To the design office

We sell floor-care products online under our own brand, and we want a robot vacuum and mop with a dock that empties it, washes its pads and charges it. We expect to sell 200,000 a year. Most of our returns come from parcels dropped in transit, hair jams and smelly pads. So a customer must be able to set it up, clear it and change every wearing part without tools.

With the robot docked and everything shut, it may take up 480 mm in width, 500 mm in depth (without the cord) and 640 mm in height. Robot and dock together may weigh 21 kg unpacked.

The robot's body must pass between chair legs 400 mm apart and under furniture with 115 mm of clearance. It must cross 18 mm door sills and keep carpets of up to 8 mm pile dry. It carries 0.15 kg of dirt, has at least 6,000 Pa of suction at the fan and runs for 260 minutes in quiet mode.

The dock stores at least 2.5 litres of dirt, and 3.5 litres each of clean and dirty water. It washes the pads at 45 °C or more from a tank at room temperature, and dries them overnight. It runs on 230 V with a heating load of 1,650 W, takes our stock mains cord with an IEC C13 connector, and must pass IEC 60335-1. Expect spilt water near it.

Our target is €190 ex works. The contract maker has metal pressing, plastics and rubber moulding, die casting, machining, extrusion, spring winding, printing, board assembly and final assembly, and buys in motors, pumps, sensors and batteries.

## Design

**1. The loads behind the brief**

I budget 18.4 kg: 4.4 kg for the robot and 14 kg for the dock. The robot weighs 43 N, so at a grip of 0.7 it can push with at most 30 N. Hard cases are the sill, a wet pad, a dropped carton and water above mains wiring.

**2. Stack the dock above the robot's tail**

Each tank is 172 mm wide. Beside a 430 mm dock, two would make 774 mm against the 480 mm allowed. So they go on top: parking bay, bag drawer at 164 to 314 mm, tanks up to 555 mm, lid at 578 mm. About the rear two thirds of the robot enter the bay; its front stands over a ramp. The open lid needs about 840 mm of height.

A fixed ramp would stand 146 mm ahead of the front shell and take the first blow in a dropped carton. It therefore hooks on by hand and ships flat.

**3. A plastic skin**

The two shells have about 0.65 m² of wall. In 1 mm steel that is 5.1 kg; in 3.5 mm PC-ABS it is 2.7 kg. Steel would use up nearly all the 2.6 kg in hand. The shells and the mouldings round the mains parts are V0 grade.

**4. Pads that scrub themselves**

A dragged cloth needs something in the dock to scrub it. Two spinning pads do it themselves on a ribbed tray. They are 128 mm across on 132 mm centres, which leaves a 4 mm unmopped strip between them.

- Each pad is pressed down with about 3 N by its spring and weight. At a friction of 0.7 and a mean radius of 45 mm it needs 0.09 N·m; the drive is rated 0.22 N·m.
- On carpet, a screw and fork raise each spindle by 9 mm. That takes about 5 N of the lift's rated 15 N.

**5. One gear train, used four times**

Brushless hub motors would wear less, but four of them with drivers work against €190. Wheels and pads share brushed motors of one size and one train: three stages of 45:12, or 52.7:1. Glass-filled nylon runs against acetal at each mesh.

A wheel gets 0.3 N·m rated and 1 N·m peak. The 5° ramp asks 0.07 N·m. At peak the last mesh carries 1 / 0.018 = 56 N, about 36 MPa at the small gear's tooth root (form factor 0.35).

**6. Getting over a sill**

The bumper's lower edge is 21 mm up, so the sill passes under it and meets the sloping edge of the bottom cover, then the caster's skid-shaped cheeks. The wheel arms swing on the motor axis, 57 mm from the axle. A 26° drop gives 25 mm of reach, so the tyres stay down while the nose rises.

On a square 18 mm step the wheel load acts 31 mm from the edge. With half the robot's weight, 22 N, on one wheel that is 0.67 N·m: above rated, below peak. Grip is the doubt, not torque: the edge asks for 31 / 17 = 1.8, not 0.7. Even an edge rounded to 18 mm asks for 40 / 35 = 1.1, as the wheel's centre starts 40 mm behind and 35 mm above the rounding's. So the tyres have lugs of soft TPE, about 50 Shore A, 3.2 mm deep, with 4.4 mm gaps that run straight across all 19 mm of the tyre. If they were staggered, a sill's straight edge would rest on the lugs of one half and never enter the gaps of the other. A square edge reaches 4.4 / (31 / 17 + 17 / 31) = 1.9 mm into a gap, where a lug can hook over it; a 3.6 mm gap would take only 1.5 mm. On a rounded edge the lugs can only grip. Both are to be tested.

**7. One air path, two directions**

The main brush floats on two pegs and joins the bin through a silicone bellows. The bin holds about 300 ml ahead of its filter, enough for 0.15 kg of mixed grit and dust. Its inlet starts 18 mm above its floor, so a full bin would spill back with the fan off. A rubber flap of 62 × 24 mm therefore hangs inside the inlet, and the incoming air lifts it. A 45 W fan rated 7,100 Pa pulls through foam-sealed ducts.

For emptying, a motorised door would need a drive and a lead. Two rubber flaps need neither: the dock's 650 W suction draws them open. The dirt goes up a riser into a 3-litre bag. A soft elbow pulls off to clear a blockage, once the rear shell is unscrewed.

**8. Heat only the water in use**

Warming a full 4-litre tank by 34 K takes nearly six minutes at 1,650 W. A flow heater at 0.7 L/min gives the same rise at once: 1,650 / (4,186 × 0.7 / 60) = 34 K, so 54 °C from 20 °C.

Heater and emptying motor together would draw 2,300 W, all that the 10 A inlet allows, so the controls never switch both on. The tanks stand in a closed tray that drains through a hose under the base, clear of the mains parts. A vacuum pump on the dirty tank lifts the waste, so dirty water never enters a pump. A fan with a 35 W heater dries the pads.

**9. Power, leads and hoses**

The pack holds 14.8 V × 5.2 Ah = 77 Wh. Over 260 minutes that allows 17.8 W on average, so in quiet mode the controller throttles the 45 W fan. That alone may not be enough: the wheel, pad and brush motors are rated 38 W together, and their draw in quiet mode has to be worked out. The dock's 20 V, 6 A supply carries 4.6 A with charging, pumps and dryer all on.

The main board lies over the battery with sockets round its edge. Leads to the upper shell have loops, so they can be plugged in with the shell held 70 mm up. Hoses go on barbs or plain spigots with spring clamps.

**Making, at 200,000 a year**

- Housings: injection moulded in ABS and PC-ABS, with about 2 mm walls on the robot and 3 to 3.5 mm on the dock, and draft on the drawn faces.
- Hot or highly loaded parts (motor housing, heater cradle, arm covers): glass-filled nylon.
- Gears: moulded with all teeth in one mould half.
- Tyres: TPE moulded onto ABS hubs.
- Bellows and grommets: compression moulded EPDM or silicone.
- Gaskets, bin flaps and mop pads: die cut.
- Riser, roller tube and standpipes: sawn from extruded ABS.
- Mop spindles: cold headed stainless steel.
- Contacts: stamped and nickel plated.
- Bought: motors, fan, lidar, sensors, battery, pumps, heater, supply, bearings, valves, screws and magnets.

**Assembly and service**

1. Build the wheel, mop and brush units separately.
2. Fit sensors, ducts and units to the chassis, then fan, caster, bumper and main board.
3. Close the upper shell; add battery and bottom cover from below, then side brushes, pads, bin and top cover.
4. Dock: base, bay liner, machine frame with pumps and heater, bag chamber, tank well, shells, tanks, lid, drawer, ramp.
5. The customer removes bin, filter, roller, side brushes, pads, bag, tanks and wash tray by hand. A screw would tie each side brush to a tool, so a magnet holds it on its square shaft. The caster's roller snaps out of its fork with its axle, at a pull of about 20 N on each end.

**Check against the brief**

- Docked size: met, 430 × 450 × 578 mm including the mains inlet's flange.
- Mass: met on the 18.4 kg budget; to be weighed.
- Gap and height: met, 362 mm body (soft bristles reach further) and 103.5 mm.
- 18 mm sills: missed at a grip of 0.7, on square edges and on rounded ones; the lugs are to be tested on both. If they slip, a driven leg must lift the robot onto the sill; none is drawn yet.
- 8 mm carpet: to be tested; the 9 mm lift leaves only 1 mm for wet fibres that hang down.
- 0.15 kg of dirt: to be tested. The volume is enough, and the flap on the inlet is there to hold the dirt in with the fan off.
- Suction: met by the fan's rating; loss at the brush to be tested.
- 260 minutes: to be tested, once the motors' quiet draw is known.
- Storage: met, 3 litres of dirt and 4 litres in each tank.
- 45 °C wash: to be tested at the pads; the heater's outlet gives 54 °C by calculation. Overnight drying: to be tested.
- 230 V and 1,650 W heating: met; pumps and electronics come on top.
- Mains cord: met, C14 inlet.
- IEC 60335-1: to be tested.
- Spilt water: to be tested. The tray catches spills from above, but the hoses share the machine frame with the relays and supply, which need a splash wall against a leak.
- No tools: set-up met; wearing parts missed, because the battery lies behind a screwed cover and a screw holds each wheel with its tyre. Clearing missed for the dock's riser, which is behind the screwed rear shell. Side brushes and caster roller come off by hand; whether a rug's fringe pulls a brush off its magnet is to be tested. The battery needs a latched door. It must hold the 0.42 kg pack in a dropped carton, and its frame has only 5 mm between the pack and the caster's opening. The riser needs its own hatch through the rear shell and the machine frame's wall, closed off from the mains parts, which may move hoses. Each wheel needs a catch that a hand can release.
- Hair jams: to be tested. Roller, side brushes and caster roller come out by hand; the drive wheels will only with that catch.
- Parcel drops: to be tested, in a carton with cushions that are still to be designed. The dock's shells, base, bay liner and lid keep sharp inside corners, which simplifies the tools but is where I expect cracks first. They need a radius of half the wall, at most 3.5 / 2 = 1.75 mm, but only a quarter of the wall at the roots of ribs, bosses and screw tabs, where more would leave sink marks. Room for them has to be found first: the base's edge lies 0.6 mm from the shells' walls, and the drain fitting's collar 1 mm above the basin's floor. That adds some tool cost.
- €190: not costed; the parts must be priced before release. The shared gear train, brushed motors, single tank mould and passive flaps serve it.

**Mains behind screws and sharp corners**

The model that follows lacks five things asked for above: the riser's hatch, the rounded corners, the splash wall, the battery's door and the wheels' catches. The first three hold up its release because 230 V lies behind them, the others because the brief demands them. So does the sill, until a test shows that the lugs carry the robot over it.

design.py (build123d, millimetres) builds the pieces and their assembly, and ends with product, the parts list, where each made piece names the folder of its shop programs. Its other words: bodies: what moves as one, the first standing still; joins: how the copies of a body hold; joints: a tree, each at 0 in the pose drawn; stops: copies that meet at the end of a range; couples: gears, screws, belts and cables; followers: pushed along until they touch; springs: their two ends; cables: drawn only; order: each copy with the way it comes from, and how far; show: about six seconds of the product at work; limbs: a latch, tab or flap that bends as part of its piece; yearly: how many are made in a year; spec: the ratings, loads, sizes and flows of such a product; drives: what moves each axis; tools: tool points with their payload. Part 1 of 5:

FILE: design.py
"""Robot vacuum and mop with its self-emptying, pad-washing dock."""
from math import acos, asin, atan2, cos, degrees, hypot, pi, radians, sin, sqrt, tan

from build123d import *


# Mouldings and their thread-forming screws
DRAFT, RIB_DRAFT, SHUT_OFF = 1, 0.6, 3
WALL, DOCK_WALL = 2, 3.5
FILLET, DOCK_FILLET, ROOT_FILLET = WALL / 2, DOCK_WALL / 2, WALL / 4  # inside corners and the roots of ribs; an outside corner has one wall more
PLAY, BOND = 0.3, 0.1
PILOT, CLEAR, BOSS = 2.45, 3.3, 6.4  # for ST2.9
BIG_PILOT, BIG_CLEAR, BIG_BOSS = 2.95, 4, 7.6  # for ST3.5
PRESS, PIN_PRESS, LAND, BORE_LAND = 0.08, 0.02, 4.4, 3  # bearings sit on a land without draft and are shut in between shoulders; pins hold by their knurl


def both(*points):
    """Each point, then its mirror image in x."""
    return [(side * x, *rest) for x, *rest in points for side in (1, -1)]


def polar(r, angle, centre=(0, 0)):
    return centre[0] + r * cos(radians(angle)), centre[1] + r * sin(radians(angle))


def tand(angle):
    return tan(radians(angle))


# Robot skin. The robot's own frame has its floor at z = 0 and its nose toward -y.
ROBOT_D, ROBOT_H = 362, 103.5
FLANK_R, FLANK_Z, LEAN, SKIN = 180, 20, 5, 2.2
SKIRT_Z, DECK_Z, DECK_FRONT_R, SHELL_END_Y = 19, 76, 166, 1
COVER_R, COVER_FRONT_R, COVER_EDGE_Z, CROWN_Z = 176.3, 166.3, 78.3, 81.5
BUMPER_Z0, BUMPER_Z1, BUMPER_LIP_Z, BUMPER_END_Y, BUMPER_INNER_R, BUMPER_TRAVEL = 21, 81.5, 26, -10, 167, 4
WINDOW_W, WINDOW_Z0, WINDOW_Z1, WINDOW_R = 136, 31, 71, 7
LASER_X, LASER_W, LASER_Z0, LASER_Z1, LENS_W = 42, 18, 36, 64, 22
SIDE_WINDOW_ANGLE, SIDE_WINDOW_W, SIDE_WINDOW_Z0, SIDE_WINDOW_Z1 = 72, 48, 46, 63
RECESS, PANE, GATE_ROOM = 1.2, 1.3, 0.6  # the seam under a pane leaves room for the scar of its gate
VENT_ANGLE, VENT_W, VENT_Z, VENT_PITCH, VENT_H, VENTS, SEAM_ANGLE = 36.5, 28, 30, 4.5, 2.4, 9, 31
PORT_ANGLE, FLAP_W, FLAP_Z0, FLAP_Z1 = 51, 34, 29, 67
STRIP_W, STRIP_Z0, STRIP_Z1, CONTACT_ANGLE, CONTACT_Z, CONTACT_T = 160, 63, 74, 22, 68.5, 0.4
TURRET = (0, -72)
COLLAR_D, COLLAR_Z, BAND_D, CAP_D, CAP_Z, DISC_D = 87, 83.5, 74, 80, 92.5, 62
KEY, KEY_D = (0, -135), 15

# Chassis and what stands on it
FLOOR_D, FLOOR_Y, FLOOR_Z0, FLOOR_Z1, BELLY_Z, BELLY_END_Y = 350, 2.3, 19.4, 22, 12, 37
NOSE_CHAMFER = (2.2, 1.6)
SHELL_SCREWS, SHELL_SEAT_Z = both((88, -128), (137, 70), (81, 142)), 71
BELLY_SCREWS = both((30, -132), (92, -88), (99, 27))
MAGNETS = both((105, -40), (62, 86))
POWER_SWITCH = (-62, -28)
BATTERY_L, BATTERY_W, BATTERY_Y = 135, 38, -102.5
BATTERY_SOCKET, BATTERY_SOCKET_Z, BATTERY_CUTOUT = (-52, -69), 35, (16, 8)
ANTENNA_X, ANTENNA_Z = 58, 62
BOARD_W, BOARD_L, BOARD_Y, BOARD_Z, BOARD_T = 164, 80, -102, 57, 1.6
BOARD_SCREWS = both((76, -131), (76, -76))
SENSOR_SCREWS, SENSOR_Z = both((46, -139)), 41
LIDAR_SCREWS, LIDAR_WELL_Z, LIDAR_SEAT_Z = [polar(31.5, 45 + 90 * k, TURRET) for k in range(4)], 70, 75
CLIFF_SENSORS = [(x, y, degrees(atan2(y, x)) + 90) for x, y in both((36, -158), (137, -89), (158, 52))]
CARPET_SENSOR, WALL_SENSOR_Y, SPEAKER = (-84, -104), -50, (-112, 92)
BUMPER_GUIDES, GUIDE_D, GUIDE_FLANGE_D, TAB_T, TAB_W, BUMPER_SWAY = both((73, -146), (167, -22)), 6.4, 13, 2.4, 15.6, 1.6
BUMPER_SPRING_X, BUMPER_SPRING_Y, BUMPER_SPRING_Z, BUMPER_SPRING_L = 57, -147, 30, 17
GATES, FLAG_GAP = both((91, -138.5)), 1.1  # the flags stand so far ahead of the beams
CASTER, CASTER_D, CASTER_W, CASTER_TRAIL, CASTER_DISC_Z, CASTER_TOP_Z, CASTER_BOSS_Z = (0, -147), 24, 22, 6, 24.5, 27.8, 37
SIDE_BRUSH, SIDE_BRUSH_R, SIDE_ARM_R, SIDE_ROOT_Z, DROOP = (108, -110), 80, 42, 10.2, 7.5
SIDE_EARS = [polar(17, a, SIDE_BRUSH) for a in (40, 225)]
BIN_W, BIN_Y0, BIN_Y1, BIN_Z0, BIN_Z1, BIN_WALL, BIN_LATCH_Y, BIN_LATCH_Z = 176, 13, 63, 22, 74, 1.8, 27, 66
THIN_FOAM, THICK_FOAM, SQUEEZE, BOOT_WALL = 3, 4, 0.33, 1.2  # gaskets are drawn at their free thickness
FAN, FAN_Z, FAN_EAR_Z, FAN_SCREWS = (0, 113), 38, 52, both((33, 85)) + [(-15, 155)]
FAN_BASE_Z, OUTLET_X, OUTLET_W, OUTLET_H, EXHAUST_X, EXHAUST_Z, EXHAUST_WALL = FAN_Z + 2.1, -44, 22, 16, -124, 34, 1.5
DUCT_X0, DUCT_X1, DUCT_Y0, DUCT_Y1, DUCT_Z = 94, 126, 41, 63, 64
SIDE_PORT, FAN_PORT = (43.5, 56, 25, 56), (-37, 37, 30, 60)

# Spur train of the wheels and the pads, 52.7 : 1
FINE, COARSE, PINION_TEETH, WHEEL_TEETH, SHIFT, BACKLASH = 0.6, 0.8, 12, 45, 0.35, 0.12
STAGE = WHEEL_TEETH / PINION_TEETH
FIRST_X = FINE * (PINION_TEETH + WHEEL_TEETH) / 2
SECOND_X = 2 * FIRST_X
OUTPUT_X = SECOND_X + COARSE * (PINION_TEETH + WHEEL_TEETH) / 2
LAYERS, KEEPER_Z, CASE_H, WEB_FILLET = [(2.6, 6.1), (6.7, 10.7), (11.3, 16.8)], 6.8, 17.4, 1.2
NOSE_R, TAIL_R, GEAR_PIN_D, GEAR_BORE, MOTOR_HOLES = 14.8, 21.2, 2.5, 2.7, [(0, 8.5), (0, -8.5)]
PIN_HOLE, PIN_Z, TRAIN_PIN_L, BRUSH_PIN_L = 2.55, 0.7, 20, 14  # the pins are shut in between blind holes

# Drive wheels and their sprung arms
WHEEL_D, WHEEL_W, RIM_D, TREADS = 70, 19, 60, 24
ARM_X, PIVOT_Y, AXLE_Z, ARM_DROP, LEVER_L, LEVER_W = 132, -OUTPUT_X, WHEEL_D / 2, 26, 33, 8
ARM_SCREWS = [(-10.4, 0), (27, 17.8), (27, -17.8)]
SLEEVE_D, TRUNNION_D = 28, 8
HOOD_X0, HOOD_X1, HOOD_Y0, HOOD_Y1, HOOD_STEP_X, HOOD_Z = 107, 156.8, -75.5, 39, 135.5, 73.2
HOOD_STEP_Z = AXLE_Z + TAIL_R + WALL
HOOD_SCREWS = [(121, -81), (140, 44.5), (102, 13)]
SPRING_X, SPRING_POST_Y, PEG_D, LEVER_NECK = ARM_X + CASE_H + 1.5, 32, 4, 3.6
SPRING_Y0, SPRING_Y1, SPRING_Z = PIVOT_Y - 2.7, SPRING_POST_Y + 2.55, AXLE_Z + LEVER_L

# Floating main brush, 9.5 : 1
ROLLER_D, ROLLER_X0, ROLLER_X1, ROLLER_Y, ROLLER_Z, ROLLER_TUBE_D, VANES, VANE_TWIST = 41.5, -89, 76, -20, 20.2, 22, 6, 35
TUNNEL_R, TUNNEL_X0, TUNNEL_X1, TUNNEL_Z, GUARD_Z = 21.3, -104.5, 81, 7, 5
DRIVE_DEPTH, CAP_L = 5.5, 6.3  # with the guard off, the roller slides off its square into the room behind the bearing cap
GUARD_LIP_Y, GUARD_LIP_Z, GUARD_TAB_Y = -58, 14.4, 14
BRUSH_MOTOR_HOLES, BRUSH_MOTOR_BOSS = [(0, 8), (0, -8)], (10, 2.6)  # face of an RS-385
BRUSH_PIVOT_Y, BRUSH_ARM_X, BRUSH_FLOAT, BRUSH_PEG_D = -70, 22, 5.5, 5
BRUSH_CLAMPS = both((BRUSH_ARM_X + 6.5, BRUSH_PIVOT_Y + 8))
LATCH_XS, LATCH_W, GUARD_MOUTH, CHIMNEY_W, CHIMNEY_Y, CHIMNEY_Z = (-62, 48), 10.5, 34, 68, -3, 62
INLET_W, INLET_Z0, INLET_Z1, BOOT_SEAT_Y = 56, 42, 57, 10.4
BRUSH_TEETH, BRUSH_CASE_H, BRUSH_SLANT = (59, 15, 29), 12.3, 30
BRUSH_GEAR_X = FINE * (PINION_TEETH + BRUSH_TEETH[0]) / 2
BRUSH_OUTPUT_X = BRUSH_GEAR_X + COARSE * (BRUSH_TEETH[1] + BRUSH_TEETH[2]) / 2
BRUSH_COVER_SCREWS, BRUSH_CASE_SCREWS = [(8, 18.5), (40, 17.5), (-9.4, 0)], [(22, 25.5), (37, 29.5)]
BRUSH_COVER_SINK = 1  # of the last screw, whose head faces the encoder of the left wheel's motor
BRUSH_MOTOR = polar(BRUSH_OUTPUT_X, 180 - BRUSH_SLANT, (ROLLER_Y, ROLLER_Z))
BRUSH_DRIVE = Plane((TUNNEL_X1, *BRUSH_MOTOR), (0, *polar(1, -BRUSH_SLANT)), (1, 0, 0)).location

# Spinning, lifting pads
PAD, PAD_D, PAD_T, PAD_LIFT, PAD_DROP, MOP_TURN = (66, 103), 128, 5, 9, 1.5, 30  # to mop, the forks drop clear of the clips
MOP_TOP_Z, MOP_SCREWS = FLOOR_Z1 + CASE_H, [(12, 25.5), (12, -25.5)]
LIFT_X, LIFT_GUIDE_X, LIFT_MOTOR_Z, FORK_Z, FORK_T, FORK_SLEEVE, FORK_CRANK_Z, NUT_Z = -27, -16, 52.5, 51.5, 3, 11, 57.6, 59
LIFT_MOTOR_HOLES = [(0, 4.5), (0, -4.5)]  # face of an N20
SPINDLE_AF, SPINDLE_Z0, SPINDLE_Z1, STEM_D, STUB_AF, SOCKET_Z, HUB_CEILING_Z = 10, 9.5, 29, 5, 6, 21.5, 47
STUB_HEAD_D, PAD_HUB_Z, STUB_Z0, STUB_Z1 = 9, 2.8, 3, 4.5  # the hub stays off the floor when the wet pad packs down

# Dock skin, in the product's frame
DOCK_W, DOCK_H, DOCK_DEPTH, RAMP_Y = 430, 578, 448, -200
FRONT_Y, CORNER_Y, SEAM_Y, BACK_Y = -54, -32, -5, RAMP_Y + DOCK_DEPTH
FRONT_CORNER_R, BACK_CORNER_R, OVERHANG = 16, 85, 1.5
SHELL_Z0, SHELL_Z1, LID_Z, LID_T, LID_END_Y = 3.5, 573, 573.2, 3, 207
MOUTH_W, MOUTH_Z, MOUTH_R, MOUTH_LEAN = 387, 155, 30, 5
DRAWER_W, DRAWER_Z0, DRAWER_Z1, DRAWER_R, DRAWER_GAP = 348, 164, 314, 10, 0.8
RAMP_BACK_Y, RAMP_NOSE_W, RAMP_R, RAMP_EDGE, HUMP_W, HUMP_FOOT_W = -45, 346, 28, 2, 84, 140
RIDGE_X0, RIDGE_X1, RIDGE_Y, RIDGE_PITCH, RIDGES = 84, 152, -176, 9, 14
PARK_Z, PARK_TILT, DRIVE_OUT = 19, 3, 180
PARKED = Pos(0, 0, PARK_Z) * Rot(PARK_TILT, 0, 0)
BAY_R, BAY_DRAFT, BAY_Z = 193, 2, 145
BEACON_W, BEACON_Z0, BEACON_Z1, GUIDE_ANGLE, GUIDE_W, GUIDE_Z0, GUIDE_Z1 = 262, 108, 141, 34, 48, 62, 136

# Inside the dock
BASE_Z0, BASE_Z1, PLATFORM_Y, TONGUE_X, TONGUE_W, SILL_Z, HOOK, CHOCK_H = 6.5, 10, 32, 100, 24, 7, 2, 2
FEET = both((196, 4), (120, 205))
LINER_SCREWS = both((197, 22), polar(202.5, 35), polar(202.5, 59))
FRONT_FOOT_SCREWS, BACK_FOOT_SCREWS = both((202, -18)), both((200, 100), (75, 235))
FRONT_TOP_SCREWS, BACK_TOP_SCREWS, TAB_Z0, TAB_Z1 = both((60, -39), (170, -26)), both((197, 178), (142, 200)), 568.5, 571.5
FRAME_Z0, FRAME_Z1, FRAME_TOP_Z, ROOF_SCREWS, FRAME_POSTS = 154.5, 158, 339, both((140, 10), (120, 85)), both((100, 218))
COLUMNS, WELL_Z0, WELL_TOP_Z, WELL_W, WELL_Y0, WELL_Y1 = both((186.5, 40), (80, 136)), 341, 562, 392, -19, 152
PORT_SEAT_Z, FUNNEL_Z, SPILL_DRAIN, SPILL_SPIGOT_L, SPILL_HOLE, DECK_SEAL_H = 355.5, 375, (115, 128), 12, (122, 226), 5
CHAMBER_W, CHAMBER_Z0, CHAMBER_Z1, CHAMBER_Y0, CHAMBER_Y1 = 334, 171, 307, -28.5, 100
CHAMBER_SCREWS, CHAMBER_FEET, CHAMBER_FOOT_Z = [(-104, 323), (0, 323), (104, 323)], both((67, 111)), 172
DRAWER_SCREWS, DRAWER_TRAVEL, BOX_WALL = [(x, z) for x in (-130, 85) for z in (215, 275)], 160, 3
DRAWER_MAGNETS, DRAWER_MAGNET_D, MAGNET_Y, COLLAR_W, BAG_SENSOR_Z = both((130, 186)), 8, 97.5, 44, 229
RELEASE_W, RELEASE_T, RELEASE_BACK_Y, RELEASE_TAB_Y, RELEASE_TAB_Z, RELEASE_TRAVEL = 80, 3, 60, -7, 141, 16
BLOWER_Z, RISER, PORT_Z, INLET_Z = 239, polar(215, PORT_ANGLE), 73, 250
BLOWER_SCREWS = [polar(64, 45 + 90 * k, (0, BLOWER_Z)) for k in range(4)]
DOCK_BOARD, DOCK_BOARD_W, DOCK_BOARD_L, DOCK_BOARD_Y = (-118, 253), 84, 112, 111
DOCK_BOARD_SCREWS = [(DOCK_BOARD[0] + x, DOCK_BOARD[1] + z) for x, z in both((37, 51), (37, -51))]
FRAME_UNITS = {"supply": ((-160, 160), 90, 96), "relays": ((-95, 188), 0, 56), "heater cradle": ((0, 226), 0, 128), "water pump": ((90, 185), 0, 42), "air pump": ((176, 122), 90, 42),
               "flow meter": ((140, 210), 0, 42)}
UNIT_Z, HEATER_LIFT, HEATER_SPAN, HEATER_BARBS = 166, 6, 100, (20, 34)
WASH_HOLE, WASTE_HOLE, LEAD_HOLE = (80, 228), (60, 206), (-127, 168)
DRYER, DRYER_SPAN, DRYER_Z, NOZZLE, DRAIN_Z = (-46, 217), 64, 20, (0, 38), 17
DRYER_MOUTH_Y, DRYER_MOUTH_Z, DRYER_MOUTH, SPOUT_Y, BASIN_SWITCH_X, CENTRING_Y = -6, 44, (36, 16), 176, 24, 8
LEAF_R, LEAF_Z, LEAF_W, LEAF_T = 205, 74, 9, 0.4
TANK, TANK_W, TANK_L, TANK_Z0, TANK_Z1, TANK_WALL, TANK_PORTS = (97, 71), 172, 158, 361, 555, 3, both((40, 52))  # 4 L below the standpipes' tops
TANK_FOOT_Z, TANK_LATCH_Y, TANK_LATCH_Z, TANK_MAGNET = 346.5, 30, 543, (0, -40)
HANDLE_Z, HANDLE_X, HANDLE_REACH, HANDLE_T = 544, 89, 66, 8
HANDLE_REST = degrees(asin((TANK_Z1 + TANK_WALL - HANDLE_Z) / hypot(HANDLE_REACH, HANDLE_T / 2)) + atan2(HANDLE_T / 2, HANDLE_REACH))  # it lies on the tank's lid
HINGE_X, HINGE_Y, HINGE_Z, HINGE_W, KNUCKLE_W, LID_TAIL, LID_OPEN = 100, 212, 571.4, 25, 3.5, (23.5, -15.8), 101
MAINS_INLET, INLET_CUTOUT = (-98, 232), (27.5, 19.5)  # IEC 60320 C14


# Sketch outlines and features
def disc(d, at=(0, 0)):
    return Face(Wire.make_circle(d / 2, Plane((at[0], at[1], 0))))


def rounded(face, corners):
    for x, y, r in corners:
        if r:
            face = face.fillet_2d(r, [min(face.vertices(), key=lambda v: hypot(v.X - x, v.Y - y))])
    return face


def poly(*corners):
    """A polygon; a corner's third number is its radius."""
    return rounded(Face(Wire.make_polygon([c[:2] for c in corners])), [c for c in corners if len(c) > 2])


def rect(x0, x1, y0, y1, r=0):
    return poly((x0, y0, r), (x1, y0, r), (x1, y1, r), (x0, y1, r))


def plate(w, h, at=(0, 0), r=0, turn=0):
    return rect(-w / 2, w / 2, -h / 2, h / 2, r).moved(Location((at[0], at[1], 0), turn))


def strip(a, b, w):
    return plate(hypot(b[0] - a[0], b[1] - a[1]), w, ((a[0] + b[0]) / 2, (a[1] + b[1]) / 2), 0, degrees(atan2(b[1] - a[1], b[0] - a[0])))


def hexagon(across_flats, at=(0, 0)):
    return poly(*[polar(across_flats / sqrt(3), 60 * k, at) for k in range(6)])


def wrap(*circles):
    """The outline round a row of circles (x, r) on the x axis."""
    turns = [degrees(acos((a[1] - b[1]) / (b[0] - a[0]))) for a, b in zip(circles, circles[1:])]
    on = lambda c, angle: polar(c[1], angle, (c[0], 0))
    edges = [Edge.make_three_point_arc(*[on(circles[0], t) for t in (turns[0], 180, -turns[0])]),
             Edge.make_three_point_arc(*[on(circles[-1], t) for t in (turns[-1], 0, -turns[-1])])]
    for side in (1, -1):
        edges += [Edge.make_line(on(a, side * t), on(b, side * t)) for a, b, t in zip(circles, circles[1:], turns)]
        edges += [Edge.make_three_point_arc(*[on(c, side * t) for t in (s, (s + u) / 2, u)]) for c, s, u in zip(circles[1:], turns, turns[1:])]
    return Face(Wire(edges))


def slot(a, b, w):
    return wrap((0, w / 2), (hypot(b[0] - a[0], b[1] - a[1]), w / 2)).moved(Location((a[0], a[1], 0), degrees(atan2(b[1] - a[1], b[0] - a[0]))))


def gear_outline(module, teeth, shift):
    """Involute teeth at 20 degrees, one of them on +x."""
    pitch_r = module * teeth / 2
    base, tip, root = pitch_r * cos(radians(20)), pitch_r + module * (0.95 + shift), pitch_r - module * (1.25 - shift)
    involute = lambda r: tan(acos(base / r)) - acos(base / r)
    half = lambda r: degrees((module * (pi / 2 + 2 * shift * tand(20)) - BACKLASH / 2) / (2 * pitch_r) + involute(pitch_r) - involute(max(r, base)))
    radii, edges = (root, (root + tip) / 2, tip), []
    for k in range(teeth):
        a = 360 * k / teeth
        rise, fall = [[polar(r, a + side * half(r)) for r in radii] for side in (-1, 1)]
        edges += [Edge.make_three_point_arc(*rise), Edge.make_line(rise[2], fall[2]), Edge.make_three_point_arc(*fall[::-1]),
                  Edge.make_line(fall[0], polar(root, a + 360 / teeth - half(root)))]
    return Face(Wire(edges))


def square_to(axis, at):
    return {"x": Plane.YZ.offset(at), "y": Plane.XZ.offset(-at), "z": Plane.XY.offset(at)}[axis]


def prism(outline, start, end, draft=0, axis="z"):
    """The outline, drawn at start, extruded to end; it narrows on the way by the draft."""
    plane, way = square_to(axis, start), Vector(*[(end - start) * (axis == a) for a in "xyz"])
    solid = Solid.extrude(outline.moved(plane.location), way)
    sides = [f for f in solid.faces() if not f.is_planar or abs(f.normal_at().dot(plane.z_dir)) < 0.5]
    return solid.draft(sides, Plane(plane.origin, z_dir=way), draft) if draft else solid


def edges_at(shape, at, axis="z"):
    """The edges that lie in one plane across an axis."""
    return shape.edges().filter_by(lambda e: all(abs(getattr(e @ t, axis.upper()) - at) < 1e-4 for t in (0, 0.4, 1)))


def inner_edges(shape, at, axis="z"):
    """Round all that stands on the faces in that plane, or is sunk into them."""
    flat = [f for f in shape.faces() if len(edges_at(f, at, axis)) == len(f.edges())]
    return ShapeList(e for f in flat for w in f.inner_wires() for e in w.edges())


def tub(outline, start, end, draft, r, axis="z"):
    """A prism whose far edge is rounded."""
    solid = prism(outline, start, end, draft, axis)
    return solid.fillet(r, edges_at(solid, end, axis))


def spun(profile, at=(0, 0), angle=360):
    """A profile of (radius, z), revolved about an upright axis."""
    face = profile if isinstance(profile, Face) else poly(*profile)
    return Solid.revolve(face.moved(Plane.XZ.location), angle, Axis.Z).moved(Pos(at[0], at[1], 0))


def listed(things):
    return things if isinstance(things, list) else [things]


def pad(outlines, start, end, draft=0, axis="z"):
    add([prism(o, start, end, draft, axis) for o in listed(outlines)])


def pocket(outlines, start, end, draft=0, axis="z"):
    cut([prism(o, start, end, draft, axis) for o in listed(outlines)])


def cut(solids):
    add(solids, mode=Mode.SUBTRACT)


def keep(solid):
    add(solid, mode=Mode.INTERSECT)


def holes(points, d, start, end, axis="z"):
    pocket([disc(d, p) for p in points], start, end, 0, axis)


def pilots(points, mouth, floor, axis="z", d=PILOT):
    pocket([disc(d, p) for p in points], mouth, floor, RIB_DRAFT, axis)


def seat_bore(d, at, floor, mouth, axis="z"):
    """For a pressed bearing: a land at the floor, then a lead-in."""
    land = floor + (BORE_LAND if mouth > floor else -BORE_LAND)
    holes([at], d - PRESS, floor, land, axis)
    pocket(disc(d - PRESS, at), land, mouth, -20, axis)


def bosses(points, root, tip, floor, axis="z", d=BOSS, pilot=PILOT):
    """Screw bosses from root to tip, cored from the tip to floor."""
    pad([disc(d, p) for p in points], tip, root, -RIB_DRAFT, axis)
    pilots(points, tip, floor, axis, pilot)


def posts(points, under, root, tip, d=7.4, pilot=PILOT, grip=9):
    """Tall bosses, hollow from the underside up to the screw's pilot hole."""
    pad([disc(d, p) for p in points], tip, root, -DRAFT)
    pocket([disc(d - 3.2, p) for p in points], tip - grip - 1.5, under - 0.01, -DRAFT)
    pilots(points, tip, tip - grip, d=pilot)


def folded(outline, folds, out=0, axis="z"):
    """The bore of a bellows, grown by out; each fold is how far the outline grows, and where."""
    return Solid.make_loft([outline(grown + out).moved(square_to(axis, at).location).outer_wire() for grown, at in folds], True)


def gasket(outer, inner, thickness):
    with BuildPart() as p:
        pad(outer - inner, 0, thickness)
    return p.part


def squeezed(thickness):
    return round(thickness * (1 - SQUEEZE), 1)


def turned(shape, angle):
    return shape.rotate(Axis.Z, angle)


def placed(location, points):
    return [tuple((location * Pos(x, y, 0)).position)[:2] for x, y in points]


# The robot's skin
def flank_r(z, inset=0):
    return FLANK_R - inset - (z - FLANK_Z) * tand(LEAN)


def flank(inset=0, z0=10, z1=90):
    """The robot's leaning side, as a solid cone."""
    return turned(spun([(0, z0), (flank_r(z0, inset), z0), (flank_r(z1, inset), z1), (0, z1)]), 3)


def inlay(outline, outer, inner, way=1):
    """What an outline, seen along y, covers of the flank between two depths; way 1 is the tail."""
    return (prism(outline, way * 100, way * 200, 0, "y") & flank(outer)) - flank(inner)


def flank_outline(w, z0, z1, r, less=0):
    return rect(less - w / 2, w / 2 - less, z0 + less, z1 - less, max(r - less, 1))


def pane_seat(w, z0, z1, r, less=0):
    return flank_outline(w, z0 + PLAY - GATE_ROOM, z1, r, less - PLAY)


FRONT_WINDOW = (WINDOW_W, WINDOW_Z0, WINDOW_Z1, WINDOW_R)
SIDE_WINDOW = (SIDE_WINDOW_W, SIDE_WINDOW_Z0, SIDE_WINDOW_Z1, 3)
FLAP, STRIP = (FLAP_W, FLAP_Z0, FLAP_Z1, 3), (STRIP_W, STRIP_Z0, STRIP_Z1, 3)
CONTACT_X = flank_r(CONTACT_Z) * sin(radians(CONTACT_ANGLE))


def askew(window, angle, less=0):
    """The outline of a window at an angle round the flank, as a slide that is drawn along the axis at 90 degrees sees it."""
    w, z0, z1, r = window
    edge = lambda side, z: (flank_r(z) * cos(radians(angle) - side * asin(w / 2 / flank_r(z))) - side * less, z, max(r - less, 1))
    return poly(edge(-1, z0 + less), edge(1, z0 + less), edge(1, z1 - less), edge(-1, z1 - less))


def askew_seat(window, angle, ledge, axis, way=1, play=PLAY):
    cut((prism(askew(window, angle, -play), way * 100, way * 200, 0, axis) & flank(-3)) - flank(RECESS))
    cut(prism(askew(window, angle, ledge), way * 100, way * 200, 0, axis))


def shell_end():
    """All that lies ahead of the upper shell's skirt."""
    return prism(poly((SHELL_END_Y, DECK_Z + 20), (SHELL_END_Y + 96 * tand(DRAFT), 0), (-250, 0), (-250, DECK_Z + 20)), -250, 250, 0, "x")


def door_face(inset=0):
    """The flat inside the shell round the emptying door, z toward the door."""
    z = (FLAP_Z0 + FLAP_Z1) / 2
    return Rot(0, 0, PORT_ANGLE - 90.6) * Pos(0, flank_r(z, SKIN + 1 + inset), z) * Rot(LEAN - 90, 0, 0)


def door_land():
    return prism(plate(60, 200), 0, 10).moved(door_face()) & flank(SKIN - 0.5, FLOOR_Z1 + 2, DECK_Z - 1)


def make_upper_shell():
    under = DECK_Z - WALL
    with BuildPart() as p:
        add(flank(0, SKIRT_Z, DECK_Z))
        cut(flank(SKIN, SKIRT_Z - 1, under))
        fillet(edges_at(p.part, under), FILLET)
        cut(shell_end())
        add(door_land())
        pad(disc(2 * DECK_FRONT_R), under, DECK_Z)
        cut([turned(inlay(rect(-0.5, 0.5, 0, 90), -1, 0.5), side * (90 - SEAM_ANGLE)) for side in (1, -1)])
        vents = [askew((VENT_W, z - VENT_H / 2, z + VENT_H / 2, 1), 90 - VENT_ANGLE) for z in [VENT_Z + k * VENT_PITCH for k in range(VENTS)]]
        for side in (1, -1):
            pocket(vents, side * 110, side * 200, 0, "x")
        askew_seat(FLAP, PORT_ANGLE, 4, "y")
        cut(inlay(pane_seat(*STRIP), -3, RECESS))
        pocket([plate(12, 4, (x, CONTACT_Z + 1.5)) for x in (CONTACT_X, -CONTACT_X)] + [plate(20, 6, (0, CONTACT_Z))], 150, 200, 0, "y")
        # collar and well of the lidar
        well_r, collar_r = BAND_D / 2 + PLAY, COLLAR_D / 2
        holes([TURRET], COLLAR_D - 2 * WALL, under, DECK_Z)
        add(spun([(0, LIDAR_WELL_Z), (well_r - 0.3, LIDAR_WELL_Z, FILLET), (well_r, COLLAR_Z), (collar_r - 2.5, COLLAR_Z), (collar_r - 0.1, COLLAR_Z - 2), (collar_r, DECK_Z, FILLET), (collar_r + WALL, DECK_Z),
                  (collar_r + WALL, under), (collar_r - WALL, under), (collar_r - WALL - 0.2, COLLAR_Z - 3, 0.9), (well_r + WALL, COLLAR_Z - 2.5, 0.9), (well_r + WALL - 0.3, LIDAR_WELL_Z - WALL, FILLET + WALL), (0, LIDAR_WELL_Z - WALL)], TURRET))
        bosses(LIDAR_SCREWS, LIDAR_WELL_Z, LIDAR_SEAT_Z, LIDAR_WELL_Z - WALL)
        pocket(plate(14, 10, (TURRET[0], TURRET[1] - 14), 2), LIDAR_WELL_Z - WALL, LIDAR_WELL_Z)
        # screw wells, magnet cups and openings under the top cover
        pad([disc(10.6, s) for s in SHELL_SCREWS + MAGNETS], under, SHELL_SEAT_Z)
        holes(SHELL_SCREWS, 6.8, DECK_Z, SHELL_SEAT_Z + WALL)
        holes(SHELL_SCREWS, CLEAR, SHELL_SEAT_Z, DECK_Z)
        holes(MAGNETS, 6 + BOND, DECK_Z, DECK_Z - 3)
        pocket([rect(-BIN_W / 2 - 0.6, BIN_W / 2 + 0.6, BIN_Y0 - 0.6, BIN_Y1 + 0.6, 6.6), plate(BIN_W + 4.6, 18, (0, BIN_LATCH_Y), 1), disc(12, KEY), plate(13, 7, POWER_SWITCH)], under, DECK_Z)
    return p.part


def crown(drop, r=COVER_R):
    """All that lies under the top cover's dome, lowered by drop."""
    height = lambda x: CROWN_Z - drop - (CROWN_Z - COVER_EDGE_Z) * (x / COVER_R) ** 2
    rim = Edge.make_tangent_arc((0, height(0)), (1, 0), (r, height(r)))
    return spun(Face(Wire([rim, *Wire.make_polygon([(r, height(r)), (r, 40), (0, 40), (0, height(0))], close=False).edges()])))


def make_top_cover():
    with BuildPart() as p:
        add(crown(0))
        fillet(p.edges().filter_by(GeomType.CIRCLE).filter_by(lambda e: abs(e.center().Z - COVER_EDGE_Z) < 0.01), 1.2)
        cut(crown(SKIN, COVER_R + 2))
        pocket(rect(-200, 200, -200, SHELL_END_Y) - disc(2 * COVER_FRONT_R), 70, 90)
        add([prism(disc(9, m), DECK_Z, CROWN_Z) & crown(1) for m in MAGNETS])
        holes(MAGNETS, 6 + BOND, DECK_Z, DECK_Z + 2)
        pocket([disc(COLLAR_D + 2 * PLAY, TURRET), disc(KEY_D + 2 * PLAY, KEY)], 70, 90)
    return p.part


def bumper_section():
    """A wall whose one flange, at the top, leans by 10 degrees, so that it draws off its core along y."""
    slope, top = tand(10), BUMPER_Z1 - (flank_r(BUMPER_Z1) - BUMPER_INNER_R) * tand(10)
    lip = ROBOT_D / 2
    return poly((lip, BUMPER_Z0 + 3 * slope, 1), (lip - 0.3, BUMPER_LIP_Z - 0.8), (flank_r(BUMPER_LIP_Z), BUMPER_LIP_Z), (flank_r(top), top, 2.5),
                (BUMPER_INNER_R, BUMPER_Z1), (BUMPER_INNER_R, BUMPER_Z1 - WALL), (flank_r(top - WALL, SKIN), top - WALL + 0.3, FILLET), (flank_r(BUMPER_Z0, SKIN), BUMPER_Z0))


def guide_slots():
    """Each ends in a V: the springs centre the bumper in it, and a blow from the side drives the bumper back into a light gate."""
    r = GUIDE_D / 2 + 0.2
    half, apex, front = r + BUMPER_SWAY, r * sqrt(2) - 0.2, 0.2 - BUMPER_TRAVEL - r
    return [poly(*[(x + dx, y + dy, r) for dx, dy in ((0, apex), (-half, apex - half), (-half, front), (half, front), (half, apex - half))]) for x, y in BUMPER_GUIDES]


def make_bumper():
    tab_z = FLOOR_Z1 + PLAY
    with BuildPart() as p:
        add(turned(spun(bumper_section(), angle=180), 180))
        pocket(rect(-200, 200, BUMPER_END_Y, 10), 0, 100)
        cut(inlay(pane_seat(*FRONT_WINDOW), -3, RECESS, -1))
        pocket(flank_outline(*FRONT_WINDOW, 3), -150, -200, 0, "y")
        for side in (1, -1):
            askew_seat(SIDE_WINDOW, 180 - SIDE_WINDOW_ANGLE, 3, "x", side, GATE_ROOM)
        # guide tabs, spring seats and the flags of the two light gates
        inside = [prism(rect(x - TAB_W / 2, x + 11 if x > 100 else x + TAB_W / 2, tab_z, tab_z + TAB_T - 0.1), y + 6, y - 60, -RIB_DRAFT, "y") & flank(0, tab_z) for x, y in BUMPER_GUIDES[::2]]
        inside += [prism(disc(9, (BUMPER_SPRING_X, BUMPER_SPRING_Z)), BUMPER_SPRING_Y - BUMPER_SPRING_L, -180, -DRAFT, "y"),
                   prism(disc(4, (BUMPER_SPRING_X, BUMPER_SPRING_Z)), BUMPER_SPRING_Y - BUMPER_SPRING_L + 3, -170, 0, "y"),
                   prism(plate(1.4, 6, (GATES[0][0], 32)), GATES[0][1] - FLAG_GAP, -180, -RIB_DRAFT, "y")]
        inside = [s & flank(SKIN - 0.8) for s in inside]
        add(inside + [s.mirror(Plane.YZ) for s in inside])
        pocket(guide_slots(), FLOOR_Z1, tab_z + TAB_T + 0.5)
    return p.part


def make_front_window():
    face = RECESS - BOND - PANE
    lasers = [(side * LASER_X, (LASER_Z0 + LASER_Z1) / 2) for side in (1, -1)]
    with BuildPart() as p:
        add(inlay(flank_outline(*FRONT_WINDOW), face, face + PANE, -1))
        add(inlay(flank_outline(*FRONT_WINDOW, 3.5), face + 0.5, face + PANE + 0.9, -1))
        add([inlay(plate(LASER_W + 2.6, LASER_Z1 - LASER_Z0 + 2.6, at, 2.3), face + 0.5, face + PANE + 2.8, -1) for at in lasers])
        cut([inlay(plate(LASER_W, LASER_Z1 - LASER_Z0, at, 1), -3, face + 2.8, -1) for at in lasers])
        cut(inlay(plate(LENS_W, LENS_W, (0, LASER_Z0 + LENS_W / 2), 2), -3, face + 0.3, -1))
    return p.part


def make_side_window():
    with BuildPart() as p:
        add(inlay(flank_outline(*SIDE_WINDOW), RECESS - BOND - PANE, RECESS - BOND, -1))
    return p.part


def make_rear_strip():
    with BuildPart() as p:
        add(inlay(flank_outline(*STRIP), RECESS - BOND - PANE, RECESS - BOND))
        pocket([plate(10, 1.6, (x, CONTACT_Z + 2.6)) for x in (CONTACT_X, -CONTACT_X)], 150, 200, 0, "y")
    return p.part


def make_port_flap():
    """Bonded along its top; the robot's suction holds it on its ledge, and the dock's draws it open."""
    with BuildPart() as p:
        add(inlay(askew(FLAP, PORT_ANGLE), RECESS - BOND - PANE, RECESS - BOND))
    return p.part


def make_turret_window():
    r, ear_z = BAND_D / 2, LIDAR_SEAT_Z + 1.5
    with BuildPart() as p:
        add(spun([(r - 2, ear_z), (r - 0.25, ear_z), (r, CAP_Z + 3.5), (r + 0.9, CAP_Z + 3.5), (r + 0.9, CAP_Z + 4.5), (r, CAP_Z + 6), (r - 1.6, CAP_Z + 6)]))
        ears = [polar(31.5, 45 + 90 * k) for k in range(4)]
        add([prism(slot(e, (e[0] * 1.3, e[1] * 1.3), 7) & disc(BAND_D - 2), ear_z, ear_z + 1.5) for e in ears])
        holes(ears, CLEAR, ear_z, ear_z + 1.5)
    return p.part


def make_turret_cap():
    r, bore, dish = CAP_D / 2, BAND_D / 2 + 1, DISC_D / 2 + 0.8
    with BuildPart() as p:
        add(spun([(0, ROBOT_H - 1.5), (dish, ROBOT_H - 1.5), (dish, ROBOT_H), (r - 0.2, ROBOT_H, 1.5), (r, CAP_Z), (bore, CAP_Z), (bore - 0.45, CAP_Z + 2.6), (bore - 0.5, CAP_Z + 3.4), (bore, CAP_Z + 3.5),
                  (bore - 0.1, CAP_Z + 6), (bore - 1.5, CAP_Z + 6), (bore - 1.7, ROBOT_H - 3.2), (0, ROBOT_H - 3.2)]))
    return p.part


def make_turret_disc():
    with BuildPart() as p:
        add(spun([(0, ROBOT_H - 1.5), (DISC_D / 2, ROBOT_H - 1.5), (DISC_D / 2, ROBOT_H, 0.6), (0, ROBOT_H)]))
    return p.part


def belly(inset, z0):
    """The dish under the chassis, or with an inset the room in it."""
    outline = disc(FLOOR_D - 5 - 2 * inset, (0, FLOOR_Y)) & rect(-200, 200, -200, BELLY_END_Y - inset)
    return prism(outline, FLOOR_Z0, z0, 50)


def belly_openings():
    """Wheels, brush with room for a finger at each tab of its guard, caster, side brushes and sensors."""
    return ([rect(side * (HOOD_X0 + 3), side * (HOOD_X1 - 2), HOOD_Y0 + 8, 60, 3) for side in (1, -1)]
            + [rect(TUNNEL_X0 - 2, TUNNEL_X1 + 18, ROLLER_Y - 42, ROLLER_Y + 30, 4), disc(41, CASTER), disc(15, CARPET_SENSOR)] + [rect(x - 11, x + 11, 0, GUARD_TAB_Y + 12, 4) for x in LATCH_XS]
            + [disc(30, at) for at in both(SIDE_BRUSH)] + [slot(g, (g[0] * 1.1, g[1] * 1.1), 8) for g in BUMPER_GUIDES] + [plate(15, 6, (x, y), 2, turn) for x, y, turn in CLIFF_SENSORS[:4]])


def make_bottom_cover():
    with BuildPart() as p:
        add(belly(0, BELLY_Z))
        cut(belly(2.8, BELLY_Z + WALL))
        pad([disc(10, s) for s in BELLY_SCREWS], FLOOR_Z0, BELLY_Z + 1, -DRAFT)
        pocket([disc(6.4, s) for s in BELLY_SCREWS], FLOOR_Z0 - WALL, BELLY_Z, -DRAFT)
        holes(BELLY_SCREWS, CLEAR, BELLY_Z, FLOOR_Z0)
        pocket(belly_openings(), 0, FLOOR_Z0)
    return p.part


# Chassis
def arm_place(side):
    """A wheel arm's frame: the motor on z, which points outboard, and the axle along x."""
    return Plane((side * ARM_X, PIVOT_Y, AXLE_Z), (0, 1, 0), (side, 0, 0)).location


def mop_place(side):
    """A pad unit's frame: the spindle on z, the motor along x."""
    return Location((side * PAD[0], PAD[1], 0), 90 + side * MOP_TURN)


MOP_TRAIN = Plane((OUTPUT_X, 0, MOP_TOP_Z), (-1, 0, 0), (0, 0, -1)).location
SADDLES = [(HOOD_X0, SLEEVE_D, 36), (HOOD_X1 - 2.4, TRUNNION_D, 16)]  # x, journal, width
FLOOR_SCREWS = both(*HOOD_SCREWS) + both(*SIDE_EARS) + BRUSH_CLAMPS
BATTERY_TOP_Z = BELLY_Z + WALL + BATTERY_W + PLAY


def keepers(points, root, tip):
    """Tubes that end just short of a motor's pinion, so that it can't walk off its shaft."""
    pad([disc(7.6, s) for s in points], tip, root, -RIB_DRAFT)
    pocket([disc(5.3, s) for s in points], tip, root, RIB_DRAFT)


def battery_well(inset=0):
    return plate(BATTERY_L + 10.2 - 2 * inset, BATTERY_W + 6.6 - 2 * inset, (0, BATTERY_Y), 5 - inset)


def socket_well(inset=0):
    """Beside the battery and open to the bottom cover: the pack's plug is pushed in here."""
    return plate(30 - 2 * inset, 18 - 2 * inset, BATTERY_SOCKET, 3.5 - inset)


def nose_chamfer():
    """Under the front half of the floor's edge: a door sill that passes below the bumper lifts the robot."""
    r, (run, rise) = FLOOR_D / 2, NOSE_CHAMFER
    return turned(spun([(r - run, FLOOR_Z0), (r + run, FLOOR_Z0), (r, FLOOR_Z0 + rise)], angle=160), 190).moved(Pos(0, FLOOR_Y))

def make_chassis():
    z0, z1, low = FLOOR_Z0, FLOOR_Z1, BELLY_Z + WALL + 0.2
    mops = [mop_place(side) for side in (1, -1)]
    with BuildPart() as p:
        pad(disc(FLOOR_D, (0, FLOOR_Y)), z0, z1)
        cut(nose_chamfer())
        # rear rim, with a gap for the emptying duct
        rim = [(FLOOR_D / 2 - 2.2, z1), (FLOOR_D / 2, z1), (FLOOR_D / 2 - 0.5, z1 + 3), (FLOOR_D / 2 - 2, z1 + 3)]
        add([turned(spun(rim, angle=sweep), start).moved(Pos(0, FLOOR_Y)) for start, sweep in ((2, 40), (60, 118))])
        # wells of the battery, its socket, the caster and the bin
        add([tub(outline, z1, top + WALL, DRAFT, FILLET + WALL) for outline, top in ((battery_well(), BATTERY_TOP_Z), (socket_well(), BATTERY_SOCKET_Z), (disc(44, CASTER), CASTER_TOP_Z))])
        pad(plate(22, 6, (0, CASTER[1] + 21)), z1, CASTER_TOP_Z + 1.5, DRAFT)
        fillet(inner_edges(p.part, z1), FILLET)
        pad(disc(11.5, CASTER), CASTER_TOP_Z + 1, CASTER_BOSS_Z, DRAFT)
        cut([tub(outline, z0, top, DRAFT, FILLET) for outline, top in ((battery_well(WALL), BATTERY_TOP_Z), (socket_well(WALL), BATTERY_SOCKET_Z), (disc(40.2, CASTER), CASTER_TOP_Z))])
        pocket(disc(7.25, CASTER), CASTER_TOP_Z, CASTER_BOSS_Z, RIB_DRAFT)
        pocket(plate(*BATTERY_CUTOUT, BATTERY_SOCKET, 1), BATTERY_SOCKET_Z, BATTERY_SOCKET_Z + WALL)
        well = prism(bin_outline(-2.6), z1, BIN_Z1 - PLAY, RIB_DRAFT) - prism(bin_outline(-0.4), BIN_Z1, z1 - 1, DRAFT)
        well += prism(rect(-INLET_W / 2 - 8, INLET_W / 2 + 8, BOOT_SEAT_Y - 2.3, BIN_Y0 - 1), z1, INLET_Z1 + 6, RIB_DRAFT)
        notches = [prism(rect(-INLET_W / 2 - 5.8, INLET_W / 2 + 5.8, BOOT_SEAT_Y - 0.3, BIN_Y0 + 5), 80, z1 - 1, RIB_DRAFT),
                   prism(rect(-INLET_W / 2 - 1.9, INLET_W / 2 + 1.9, 0, BIN_Y0 + 2), 80, INLET_Z0 - BOOT_WALL, DRAFT),
                   prism(plate(BIN_W + 20, 18, (0, BIN_LATCH_Y)), 80, BIN_LATCH_Z - 5, DRAFT),
                   prism(rect(-43, 43, BIN_Y1 - 5, 80), 80, z1 - 1, DRAFT), prism(rect(75, 100, DUCT_Y0 - 2, 80), 80, z1 - 1, DRAFT)]
        add(well.cut(*notches))
        # tongues that locate the two welded ducts
        inner = WALL + BOND
        tongues = [(disc(FAN_DUCT_W - 2 * inner, FAN) - disc(FAN_DUCT_W - 2 * inner - 2.4, FAN)) & rect(-50, 50, FAN[1] - 5, 200),
                   rect(DUCT_X0 + inner, DUCT_X0 + inner + 1.2, 70, 115), rect(DUCT_X1 - inner - 1.2, DUCT_X1 - inner, 70, 115), rect(DUCT_X0, DUCT_X0 + 10, DUCT_Y0 + inner, DUCT_Y0 + inner + 1.2)]
        pad(tongues, z1, z1 + 1.2)
        pad(rect(EXHAUST_X + 0.5, EXHAUST_X + 2, 108, 119), EXHAUST_Z - EXHAUST_WALL, z1, -RIB_DRAFT)  # carries the mouth of the exhaust duct
        # wheel openings and the lower halves of the arms' bearings
        for side in (1, -1):
            pad(rect(side * (HOOD_X0 - 1), side * (HOOD_X0 + 2.4), PIVOT_Y - 8, PIVOT_Y + 8), z0, z0 - 2)
            pocket(rect(side * (HOOD_X0 + 2.6), side * (HOOD_X1 - 2.6), HOOD_Y0 + WALL, HOOD_Y1 - WALL, 2), z0 - 3, z1)
            for x, d, w in SADDLES:
                pad(rect(side * x, side * (x + 2.4), PIVOT_Y - w / 2, PIVOT_Y + w / 2), z1, AXLE_Z - 0.2, RIB_DRAFT)
                pocket(disc(d + 0.25, (PIVOT_Y, AXLE_Z)), side * (x - 2), side * (x + 3), 0, "x")
        # opening and pivots of the floating brush
        pad([plate(16, 11, (side * (BRUSH_ARM_X + 3), BRUSH_PIVOT_Y), 1) for side in (1, -1)], z0, z0 - 2.2)
        pocket([rect(TUNNEL_X0 - 1, TUNNEL_X1 + 16, ROLLER_Y - 28.5, ROLLER_Y + 28, 2), rect(TUNNEL_X1 - 3, TUNNEL_X1 + 16, ROLLER_Y - 46, ROLLER_Y, 2)]
               + [plate(4.6, 34, (side * BRUSH_ARM_X, BRUSH_PIVOT_Y + 11)) for side in (1, -1)], z0 - 3, z1)
        for side in (1, -1):
            pocket(disc(BRUSH_PEG_D + 0.25, (BRUSH_PIVOT_Y, z1)), side * BRUSH_ARM_X, side * (BRUSH_ARM_X + 9.5), 0, "x")
        # screw bosses
        pad([disc(BOSS, s) for s in FLOOR_SCREWS], low, z0, -RIB_DRAFT)
        pilots(FLOOR_SCREWS, z1, low)
        holes(BUMPER_GUIDES, CLEAR, z0, z1)
        pad([disc(BOSS, s) for s in BELLY_SCREWS], z1 + 8, z1, -RIB_DRAFT)
        pilots(BELLY_SCREWS, z0, z1 + 6.5)
        posts(SHELL_SCREWS, z0, z1, SHELL_SEAT_Z)
        posts(BOARD_SCREWS, z0, z1, BOARD_Z)
        posts(FAN_SCREWS, z0, z1, FAN_EAR_Z)
        posts(SENSOR_SCREWS, z0, z1, SENSOR_Z)
        # under each pad unit the floor closes the gear case
        bosses([s for m in mops for s in placed(m, MOP_SCREWS)], z1, MOP_TOP_Z - WALL, z1)
        motors, firsts, seconds = [[placed(m * MOP_TRAIN, [(x, 0)])[0] for m in mops] for x in (0, FIRST_X, SECOND_X)]
        keepers(motors, z1, MOP_TOP_Z - KEEPER_Z)
        pad([disc(5.6, s) for s in firsts], MOP_TOP_Z - LAYERS[2][0], z1, -RIB_DRAFT)
        pin_end = MOP_TOP_Z - PIN_Z - TRAIN_PIN_L
        pad([disc(5.6, s) for s in firsts + seconds], z0, pin_end - 1.2)
        pocket([disc(PIN_HOLE, s) for s in firsts + seconds], pin_end - 0.2, MOP_TOP_Z - LAYERS[2][0], -RIB_DRAFT)
        for pins, mouth in ((firsts, MOP_TOP_Z - LAYERS[2][0]), (seconds, z1)):
            pocket([disc(4, s) for s in pins], mouth, mouth - 1.1, 35)  # lead-in for the pins
        pad([disc(19, s) for s in both(PAD)], z0, z1 + 0.3)
        holes(both(PAD), 15.25, z0 - 1, z1 + 1)
        holes(both(SIDE_BRUSH), 12, z0, z1)
        pocket(disc(6, (0, (BIN_Y0 + BIN_Y1) / 2)), z1, z1 - 0.8, 20)  # clears the scar of the bin's gate
        # pockets of the sensors and the speaker, seats of the bumper springs
        pad([plate(19, 10, (x, y), 1.5, turn) for x, y, turn in CLIFF_SENSORS] + [plate(15, 9, g, 1.5) for g in GATES] + [disc(19, CARPET_SENSOR), disc(31, SPEAKER)], z1, z1 + 3)
        pocket([plate(16.1, 7.1, (x, y), 0, turn) for x, y, turn in CLIFF_SENSORS] + [plate(12.1, 6.1, g) for g in GATES] + [disc(16.1, CARPET_SENSOR), disc(28.1, SPEAKER)], z1, z1 + 3)
        pocket([plate(13, 4.5, (x, y), 1, turn) for x, y, turn in CLIFF_SENSORS] + [disc(13, CARPET_SENSOR)], z0, z1)
        holes([SPEAKER] + [polar(7.5, 60 * k, SPEAKER) for k in range(6)], 5, z0, z1)
        for x in (BUMPER_SPRING_X, -BUMPER_SPRING_X):
            pad(rect(x - 6, x + 6, BUMPER_SPRING_Y, BUMPER_SPRING_Y + 2.2), z1, BUMPER_SPRING_Z + 5, RIB_DRAFT)
            pad([rect(x + side * 3.7, x + side * 5.6, BUMPER_SPRING_Y - 5, BUMPER_SPRING_Y + 1) for side in (1, -1)], z1, BUMPER_SPRING_Z + 4, RIB_DRAFT)
            pad(rect(x - 1, x + 1, BUMPER_SPRING_Y - 5, BUMPER_SPRING_Y + 1), z1, BUMPER_SPRING_Z - 3.7, RIB_DRAFT)
    return p.part


def make_battery_pad():
    with BuildPart() as p:
        pad(plate(24, 30, r=3), 0, THICK_FOAM)
    return p.part


def make_guide_bush():
    """Its neck stands in a slot of the bumper; its screw comes up through the chassis."""
    neck = TAB_T + 2 * PLAY
    with BuildPart() as p:
        add(spun([(0, 0), (GUIDE_D / 2, 0), (GUIDE_D / 2, neck), (GUIDE_FLANGE_D / 2, neck), (GUIDE_FLANGE_D / 2, neck + 1.4), (0, neck + 1.4)]))
        pad(hexagon(6), neck + 1.4, 8, DRAFT)
        holes([(0, 0)], PILOT, 0, 8)
    return p.part


# Gears
def make_pinion(shaft=2):
    with BuildPart() as p:
        pad(gear_outline(FINE, PINION_TEETH, SHIFT), LAYERS[0][0] - 0.3, LAYERS[0][1] + 0.3)
        pocket(flatted(shaft - PIN_PRESS), 0, 10)
    return p.part


def make_brush_pinion():
    return make_pinion(2.3)


def flatted(d):
    return disc(d) & rect(-d, d * 0.32, -d, d)


def cluster(big, small, big_teeth, small_teeth, module, shift=SHIFT):
    """A fine wheel between the heights big with a pinion up to the height small."""
    pad(gear_outline(FINE, big_teeth, -SHIFT), *big)
    pad(gear_outline(module, small_teeth, shift), big[1], small)
    way = 1 if big[1] > big[0] else -1
    pocket(disc(FINE * big_teeth - 5.5) - disc(7), big[0], big[0] + way * 1.5)
    holes([(0, 0)], GEAR_BORE, -1, 30)


def make_first_gear():
    with BuildPart() as p:
        cluster(LAYERS[0], LAYERS[1][1] + 0.3, WHEEL_TEETH, PINION_TEETH, FINE)
    return p.part


def make_second_gear():
    with BuildPart() as p:
        cluster(LAYERS[1], CASE_H - PLAY, WHEEL_TEETH, PINION_TEETH, COARSE)
    return p.part


def make_brush_gear():
    with BuildPart() as p:
        cluster((BRUSH_CASE_H - 0.6, BRUSH_CASE_H - 4.1), 2.6, BRUSH_TEETH[0], BRUSH_TEETH[1], COARSE)
    return p.part


def output_wheel(z0, z1, hub):
    pad(gear_outline(COARSE, WHEEL_TEETH, -SHIFT), z0, z1)
    for a, b in ((z0, z0 + 1.5), (z1, z1 - 1.5)):
        cut(tub(disc(COARSE * WHEEL_TEETH - 7.5) - disc(hub), a, b, 2, WEB_FILLET))


def make_wheel_gear():
    with BuildPart() as p:
        output_wheel(*LAYERS[2], 12)
        add(spun([(0, -3), (4.9, -3), (5 + PRESS / 2, 2 - LAND), (5 + PRESS / 2, 2), (6.05, 2), (6.25, LAYERS[2][1]), (6.2, CASE_H - PLAY), (4.5, CASE_H - PLAY), (4.5, CASE_H + WALL), (0, CASE_H + WALL)]))  # seat of a 6800 bearing
        pad(hexagon(8), -3, -11, RIB_DRAFT)
        pocket(disc(5.8), CASE_H + WALL, -2, RIB_DRAFT)
        pilots([(0, 0)], -11, 0)
    return p.part


def make_brush_drive_gear():
    with BuildPart() as p:
        pad(gear_outline(COARSE, BRUSH_TEETH[2], -SHIFT), 2.6, 7.6)
        pocket(disc(16.5) - disc(9), 7.6, 5.1)
        add(spun([(0, -3), (3.9, -3), (4 + PRESS / 2, 2 - LAND), (4 + PRESS / 2, 2), (5.1, 2), (5.1, 3), (0, 3)]))  # seat of a 688 bearing
        tip = ROLLER_X1 - DRIVE_DEPTH - TUNNEL_X1
        pad(plate(5.6, 5.6, r=0.6), -3, tip, RIB_DRAFT)
        chamfer(p.edges().group_by(Axis.Z)[0], 0.45)
        pocket(disc(2.8), 7.6, tip + 2, RIB_DRAFT)
    return p.part


def gear_case(circles, height, output_x, bearing_d, parting=0, motor_boss=6.2, motor_holes=MOTOR_HOLES, motor_screw=3):
    """A tub from its motor face at z = 0, with the seat of the output's ball bearing."""
    add([prism(wrap(*circles), parting, end, DRAFT) for end in (0, height) if end != parting])
    cut(tub(wrap(*[(x, r - WALL) for x, r in circles]), height, WALL, DRAFT, FILLET))
    pad(disc(bearing_d + 4, (output_x, 0)), 0, -4.5, DRAFT)
    seat_bore(bearing_d, (output_x, 0), -3, WALL)
    pocket(disc(bearing_d - 2.4, (output_x, 0)), -3, -5, 2)
    holes([(0, 0)], motor_boss + 0.2, 0, WALL)
    holes(motor_holes, motor_screw + 0.2, 0, WALL)


TRAIN_CASE = [(0, NOSE_R), (OUTPUT_X, TAIL_R)]


def train_pins(hole=PIN_HOLE, draft=RIB_DRAFT):
    pad(disc(5.6, (FIRST_X, 0)), WALL, LAYERS[0][0] - PLAY)
    pad(disc(5.4, (SECOND_X, 0)), LAYERS[1][0] - PLAY, WALL, -RIB_DRAFT)
    pocket([disc(hole, (x, 0)) for x in (FIRST_X, SECOND_X)], PIN_Z, LAYERS[1][0], -draft)


# Drive wheels
def make_wheel_arm():
    with BuildPart() as p:
        gear_case(TRAIN_CASE, CASE_H, OUTPUT_X, 19)
        fillet(inner_edges(p.part, 0).filter_by(lambda e: e.arc_center.X > SECOND_X), FILLET)
        train_pins()
        length = ARM_X - HOOD_X0 + 1
        add(prism(disc(SLEEVE_D), -length, 0, -RIB_DRAFT) - prism(disc(24.7), 0, -length, -RIB_DRAFT))
        fillet(edges_at(p.part, 0).filter_by(GeomType.CIRCLE).filter_by(lambda e: 12 < e.radius < NOSE_R - PLAY), ROOT_FILLET)  # the sleeve's root, inside and out
        bosses(ARM_SCREWS, 0, CASE_H, WALL)
    return p.part


def make_arm_cover(side=1):
    top = CASE_H + WALL
    with BuildPart() as p:
        pad([wrap(*TRAIN_CASE)] + [disc(BOSS, s) for s in ARM_SCREWS[1:]], CASE_H, top)
        half, neck = LEVER_W / 2, LEVER_NECK / 2  # the lever ends in a hook for the spring
        lever = [(half, 0), (half, -4.8), (neck, -3), (neck, 4.5), (-neck - 1, 4.5), (-neck - 1, 2), (-neck, 1.2), (-neck, -2), (-half, -4.8), (-half, 0)]
        pad(poly(*[(x, side * (y and LEVER_L + y)) for x, y in lever]), CASE_H, top + 1)
        pad(disc(TRUNNION_D + 3.5), top, HOOD_X1 - ARM_X - 2.4 - PLAY)
        pad(disc(TRUNNION_D), top, HOOD_X1 - ARM_X + 0.2)
        keepers([(0, 0)], CASE_H, KEEPER_Z)
        pocket(disc(5), CASE_H, HOOD_X1 - ARM_X - 1.8, DRAFT)
        pad(disc(5.6, (FIRST_X, 0)), LAYERS[2][0], CASE_H, -RIB_DRAFT)
        pad([disc(5.6, (x, 0)) for x in (FIRST_X, SECOND_X)], top, PIN_Z + TRAIN_PIN_L + 1.2)
        pocket([disc(PIN_HOLE, (x, 0)) for x in (FIRST_X, SECOND_X)], PIN_Z + TRAIN_PIN_L + 0.2, LAYERS[2][0], -RIB_DRAFT)
        holes([(OUTPUT_X, 0)], 9.25, CASE_H, top)
        holes(ARM_SCREWS, CLEAR, CASE_H, top + 1)
    return p.part


def make_arm_cover_mirrored():
    return make_arm_cover(-1)


def hood_body(inset, z0=FLOOR_Z1):
    """Its outer front corner follows the bumper, pushed fully back and aside."""
    r = WALL + FILLET - inset
    low = tub(rect(HOOD_X0 + inset, HOOD_X1 - inset, HOOD_Y0 + inset, HOOD_Y1 - inset, r + 1), z0, HOOD_STEP_Z - inset, RIB_DRAFT, r)
    low &= flank(SKIN + 2 * PLAY + inset).moved(Pos(-BUMPER_SWAY, BUMPER_TRAVEL))
    side = poly((HOOD_Y0 + 20 + inset * 1.4, HOOD_STEP_Z - 5), (-22 + inset * 0.4, HOOD_Z - inset, 14), (22 - inset * 0.5, HOOD_Z - inset, 14), (HOOD_Y1 - 3.9 - inset * 1.2, HOOD_STEP_Z - 5))
    hump = prism(side, HOOD_X0, HOOD_STEP_X, 0, "x") & prism(rect(HOOD_X0 + inset, HOOD_STEP_X - inset, -90, 90), z0, HOOD_Z + 1, RIB_DRAFT)
    return low + hump.fillet(r, hump.edges().filter_by(Axis.X, reverse=True) - edges_at(hump, HOOD_STEP_Z - 5))


LEVER_STOP_Y = PIVOT_Y + (HOOD_STEP_Z - AXLE_Z) * tand(ARM_DROP) + LEVER_W / 2 / cos(radians(ARM_DROP))
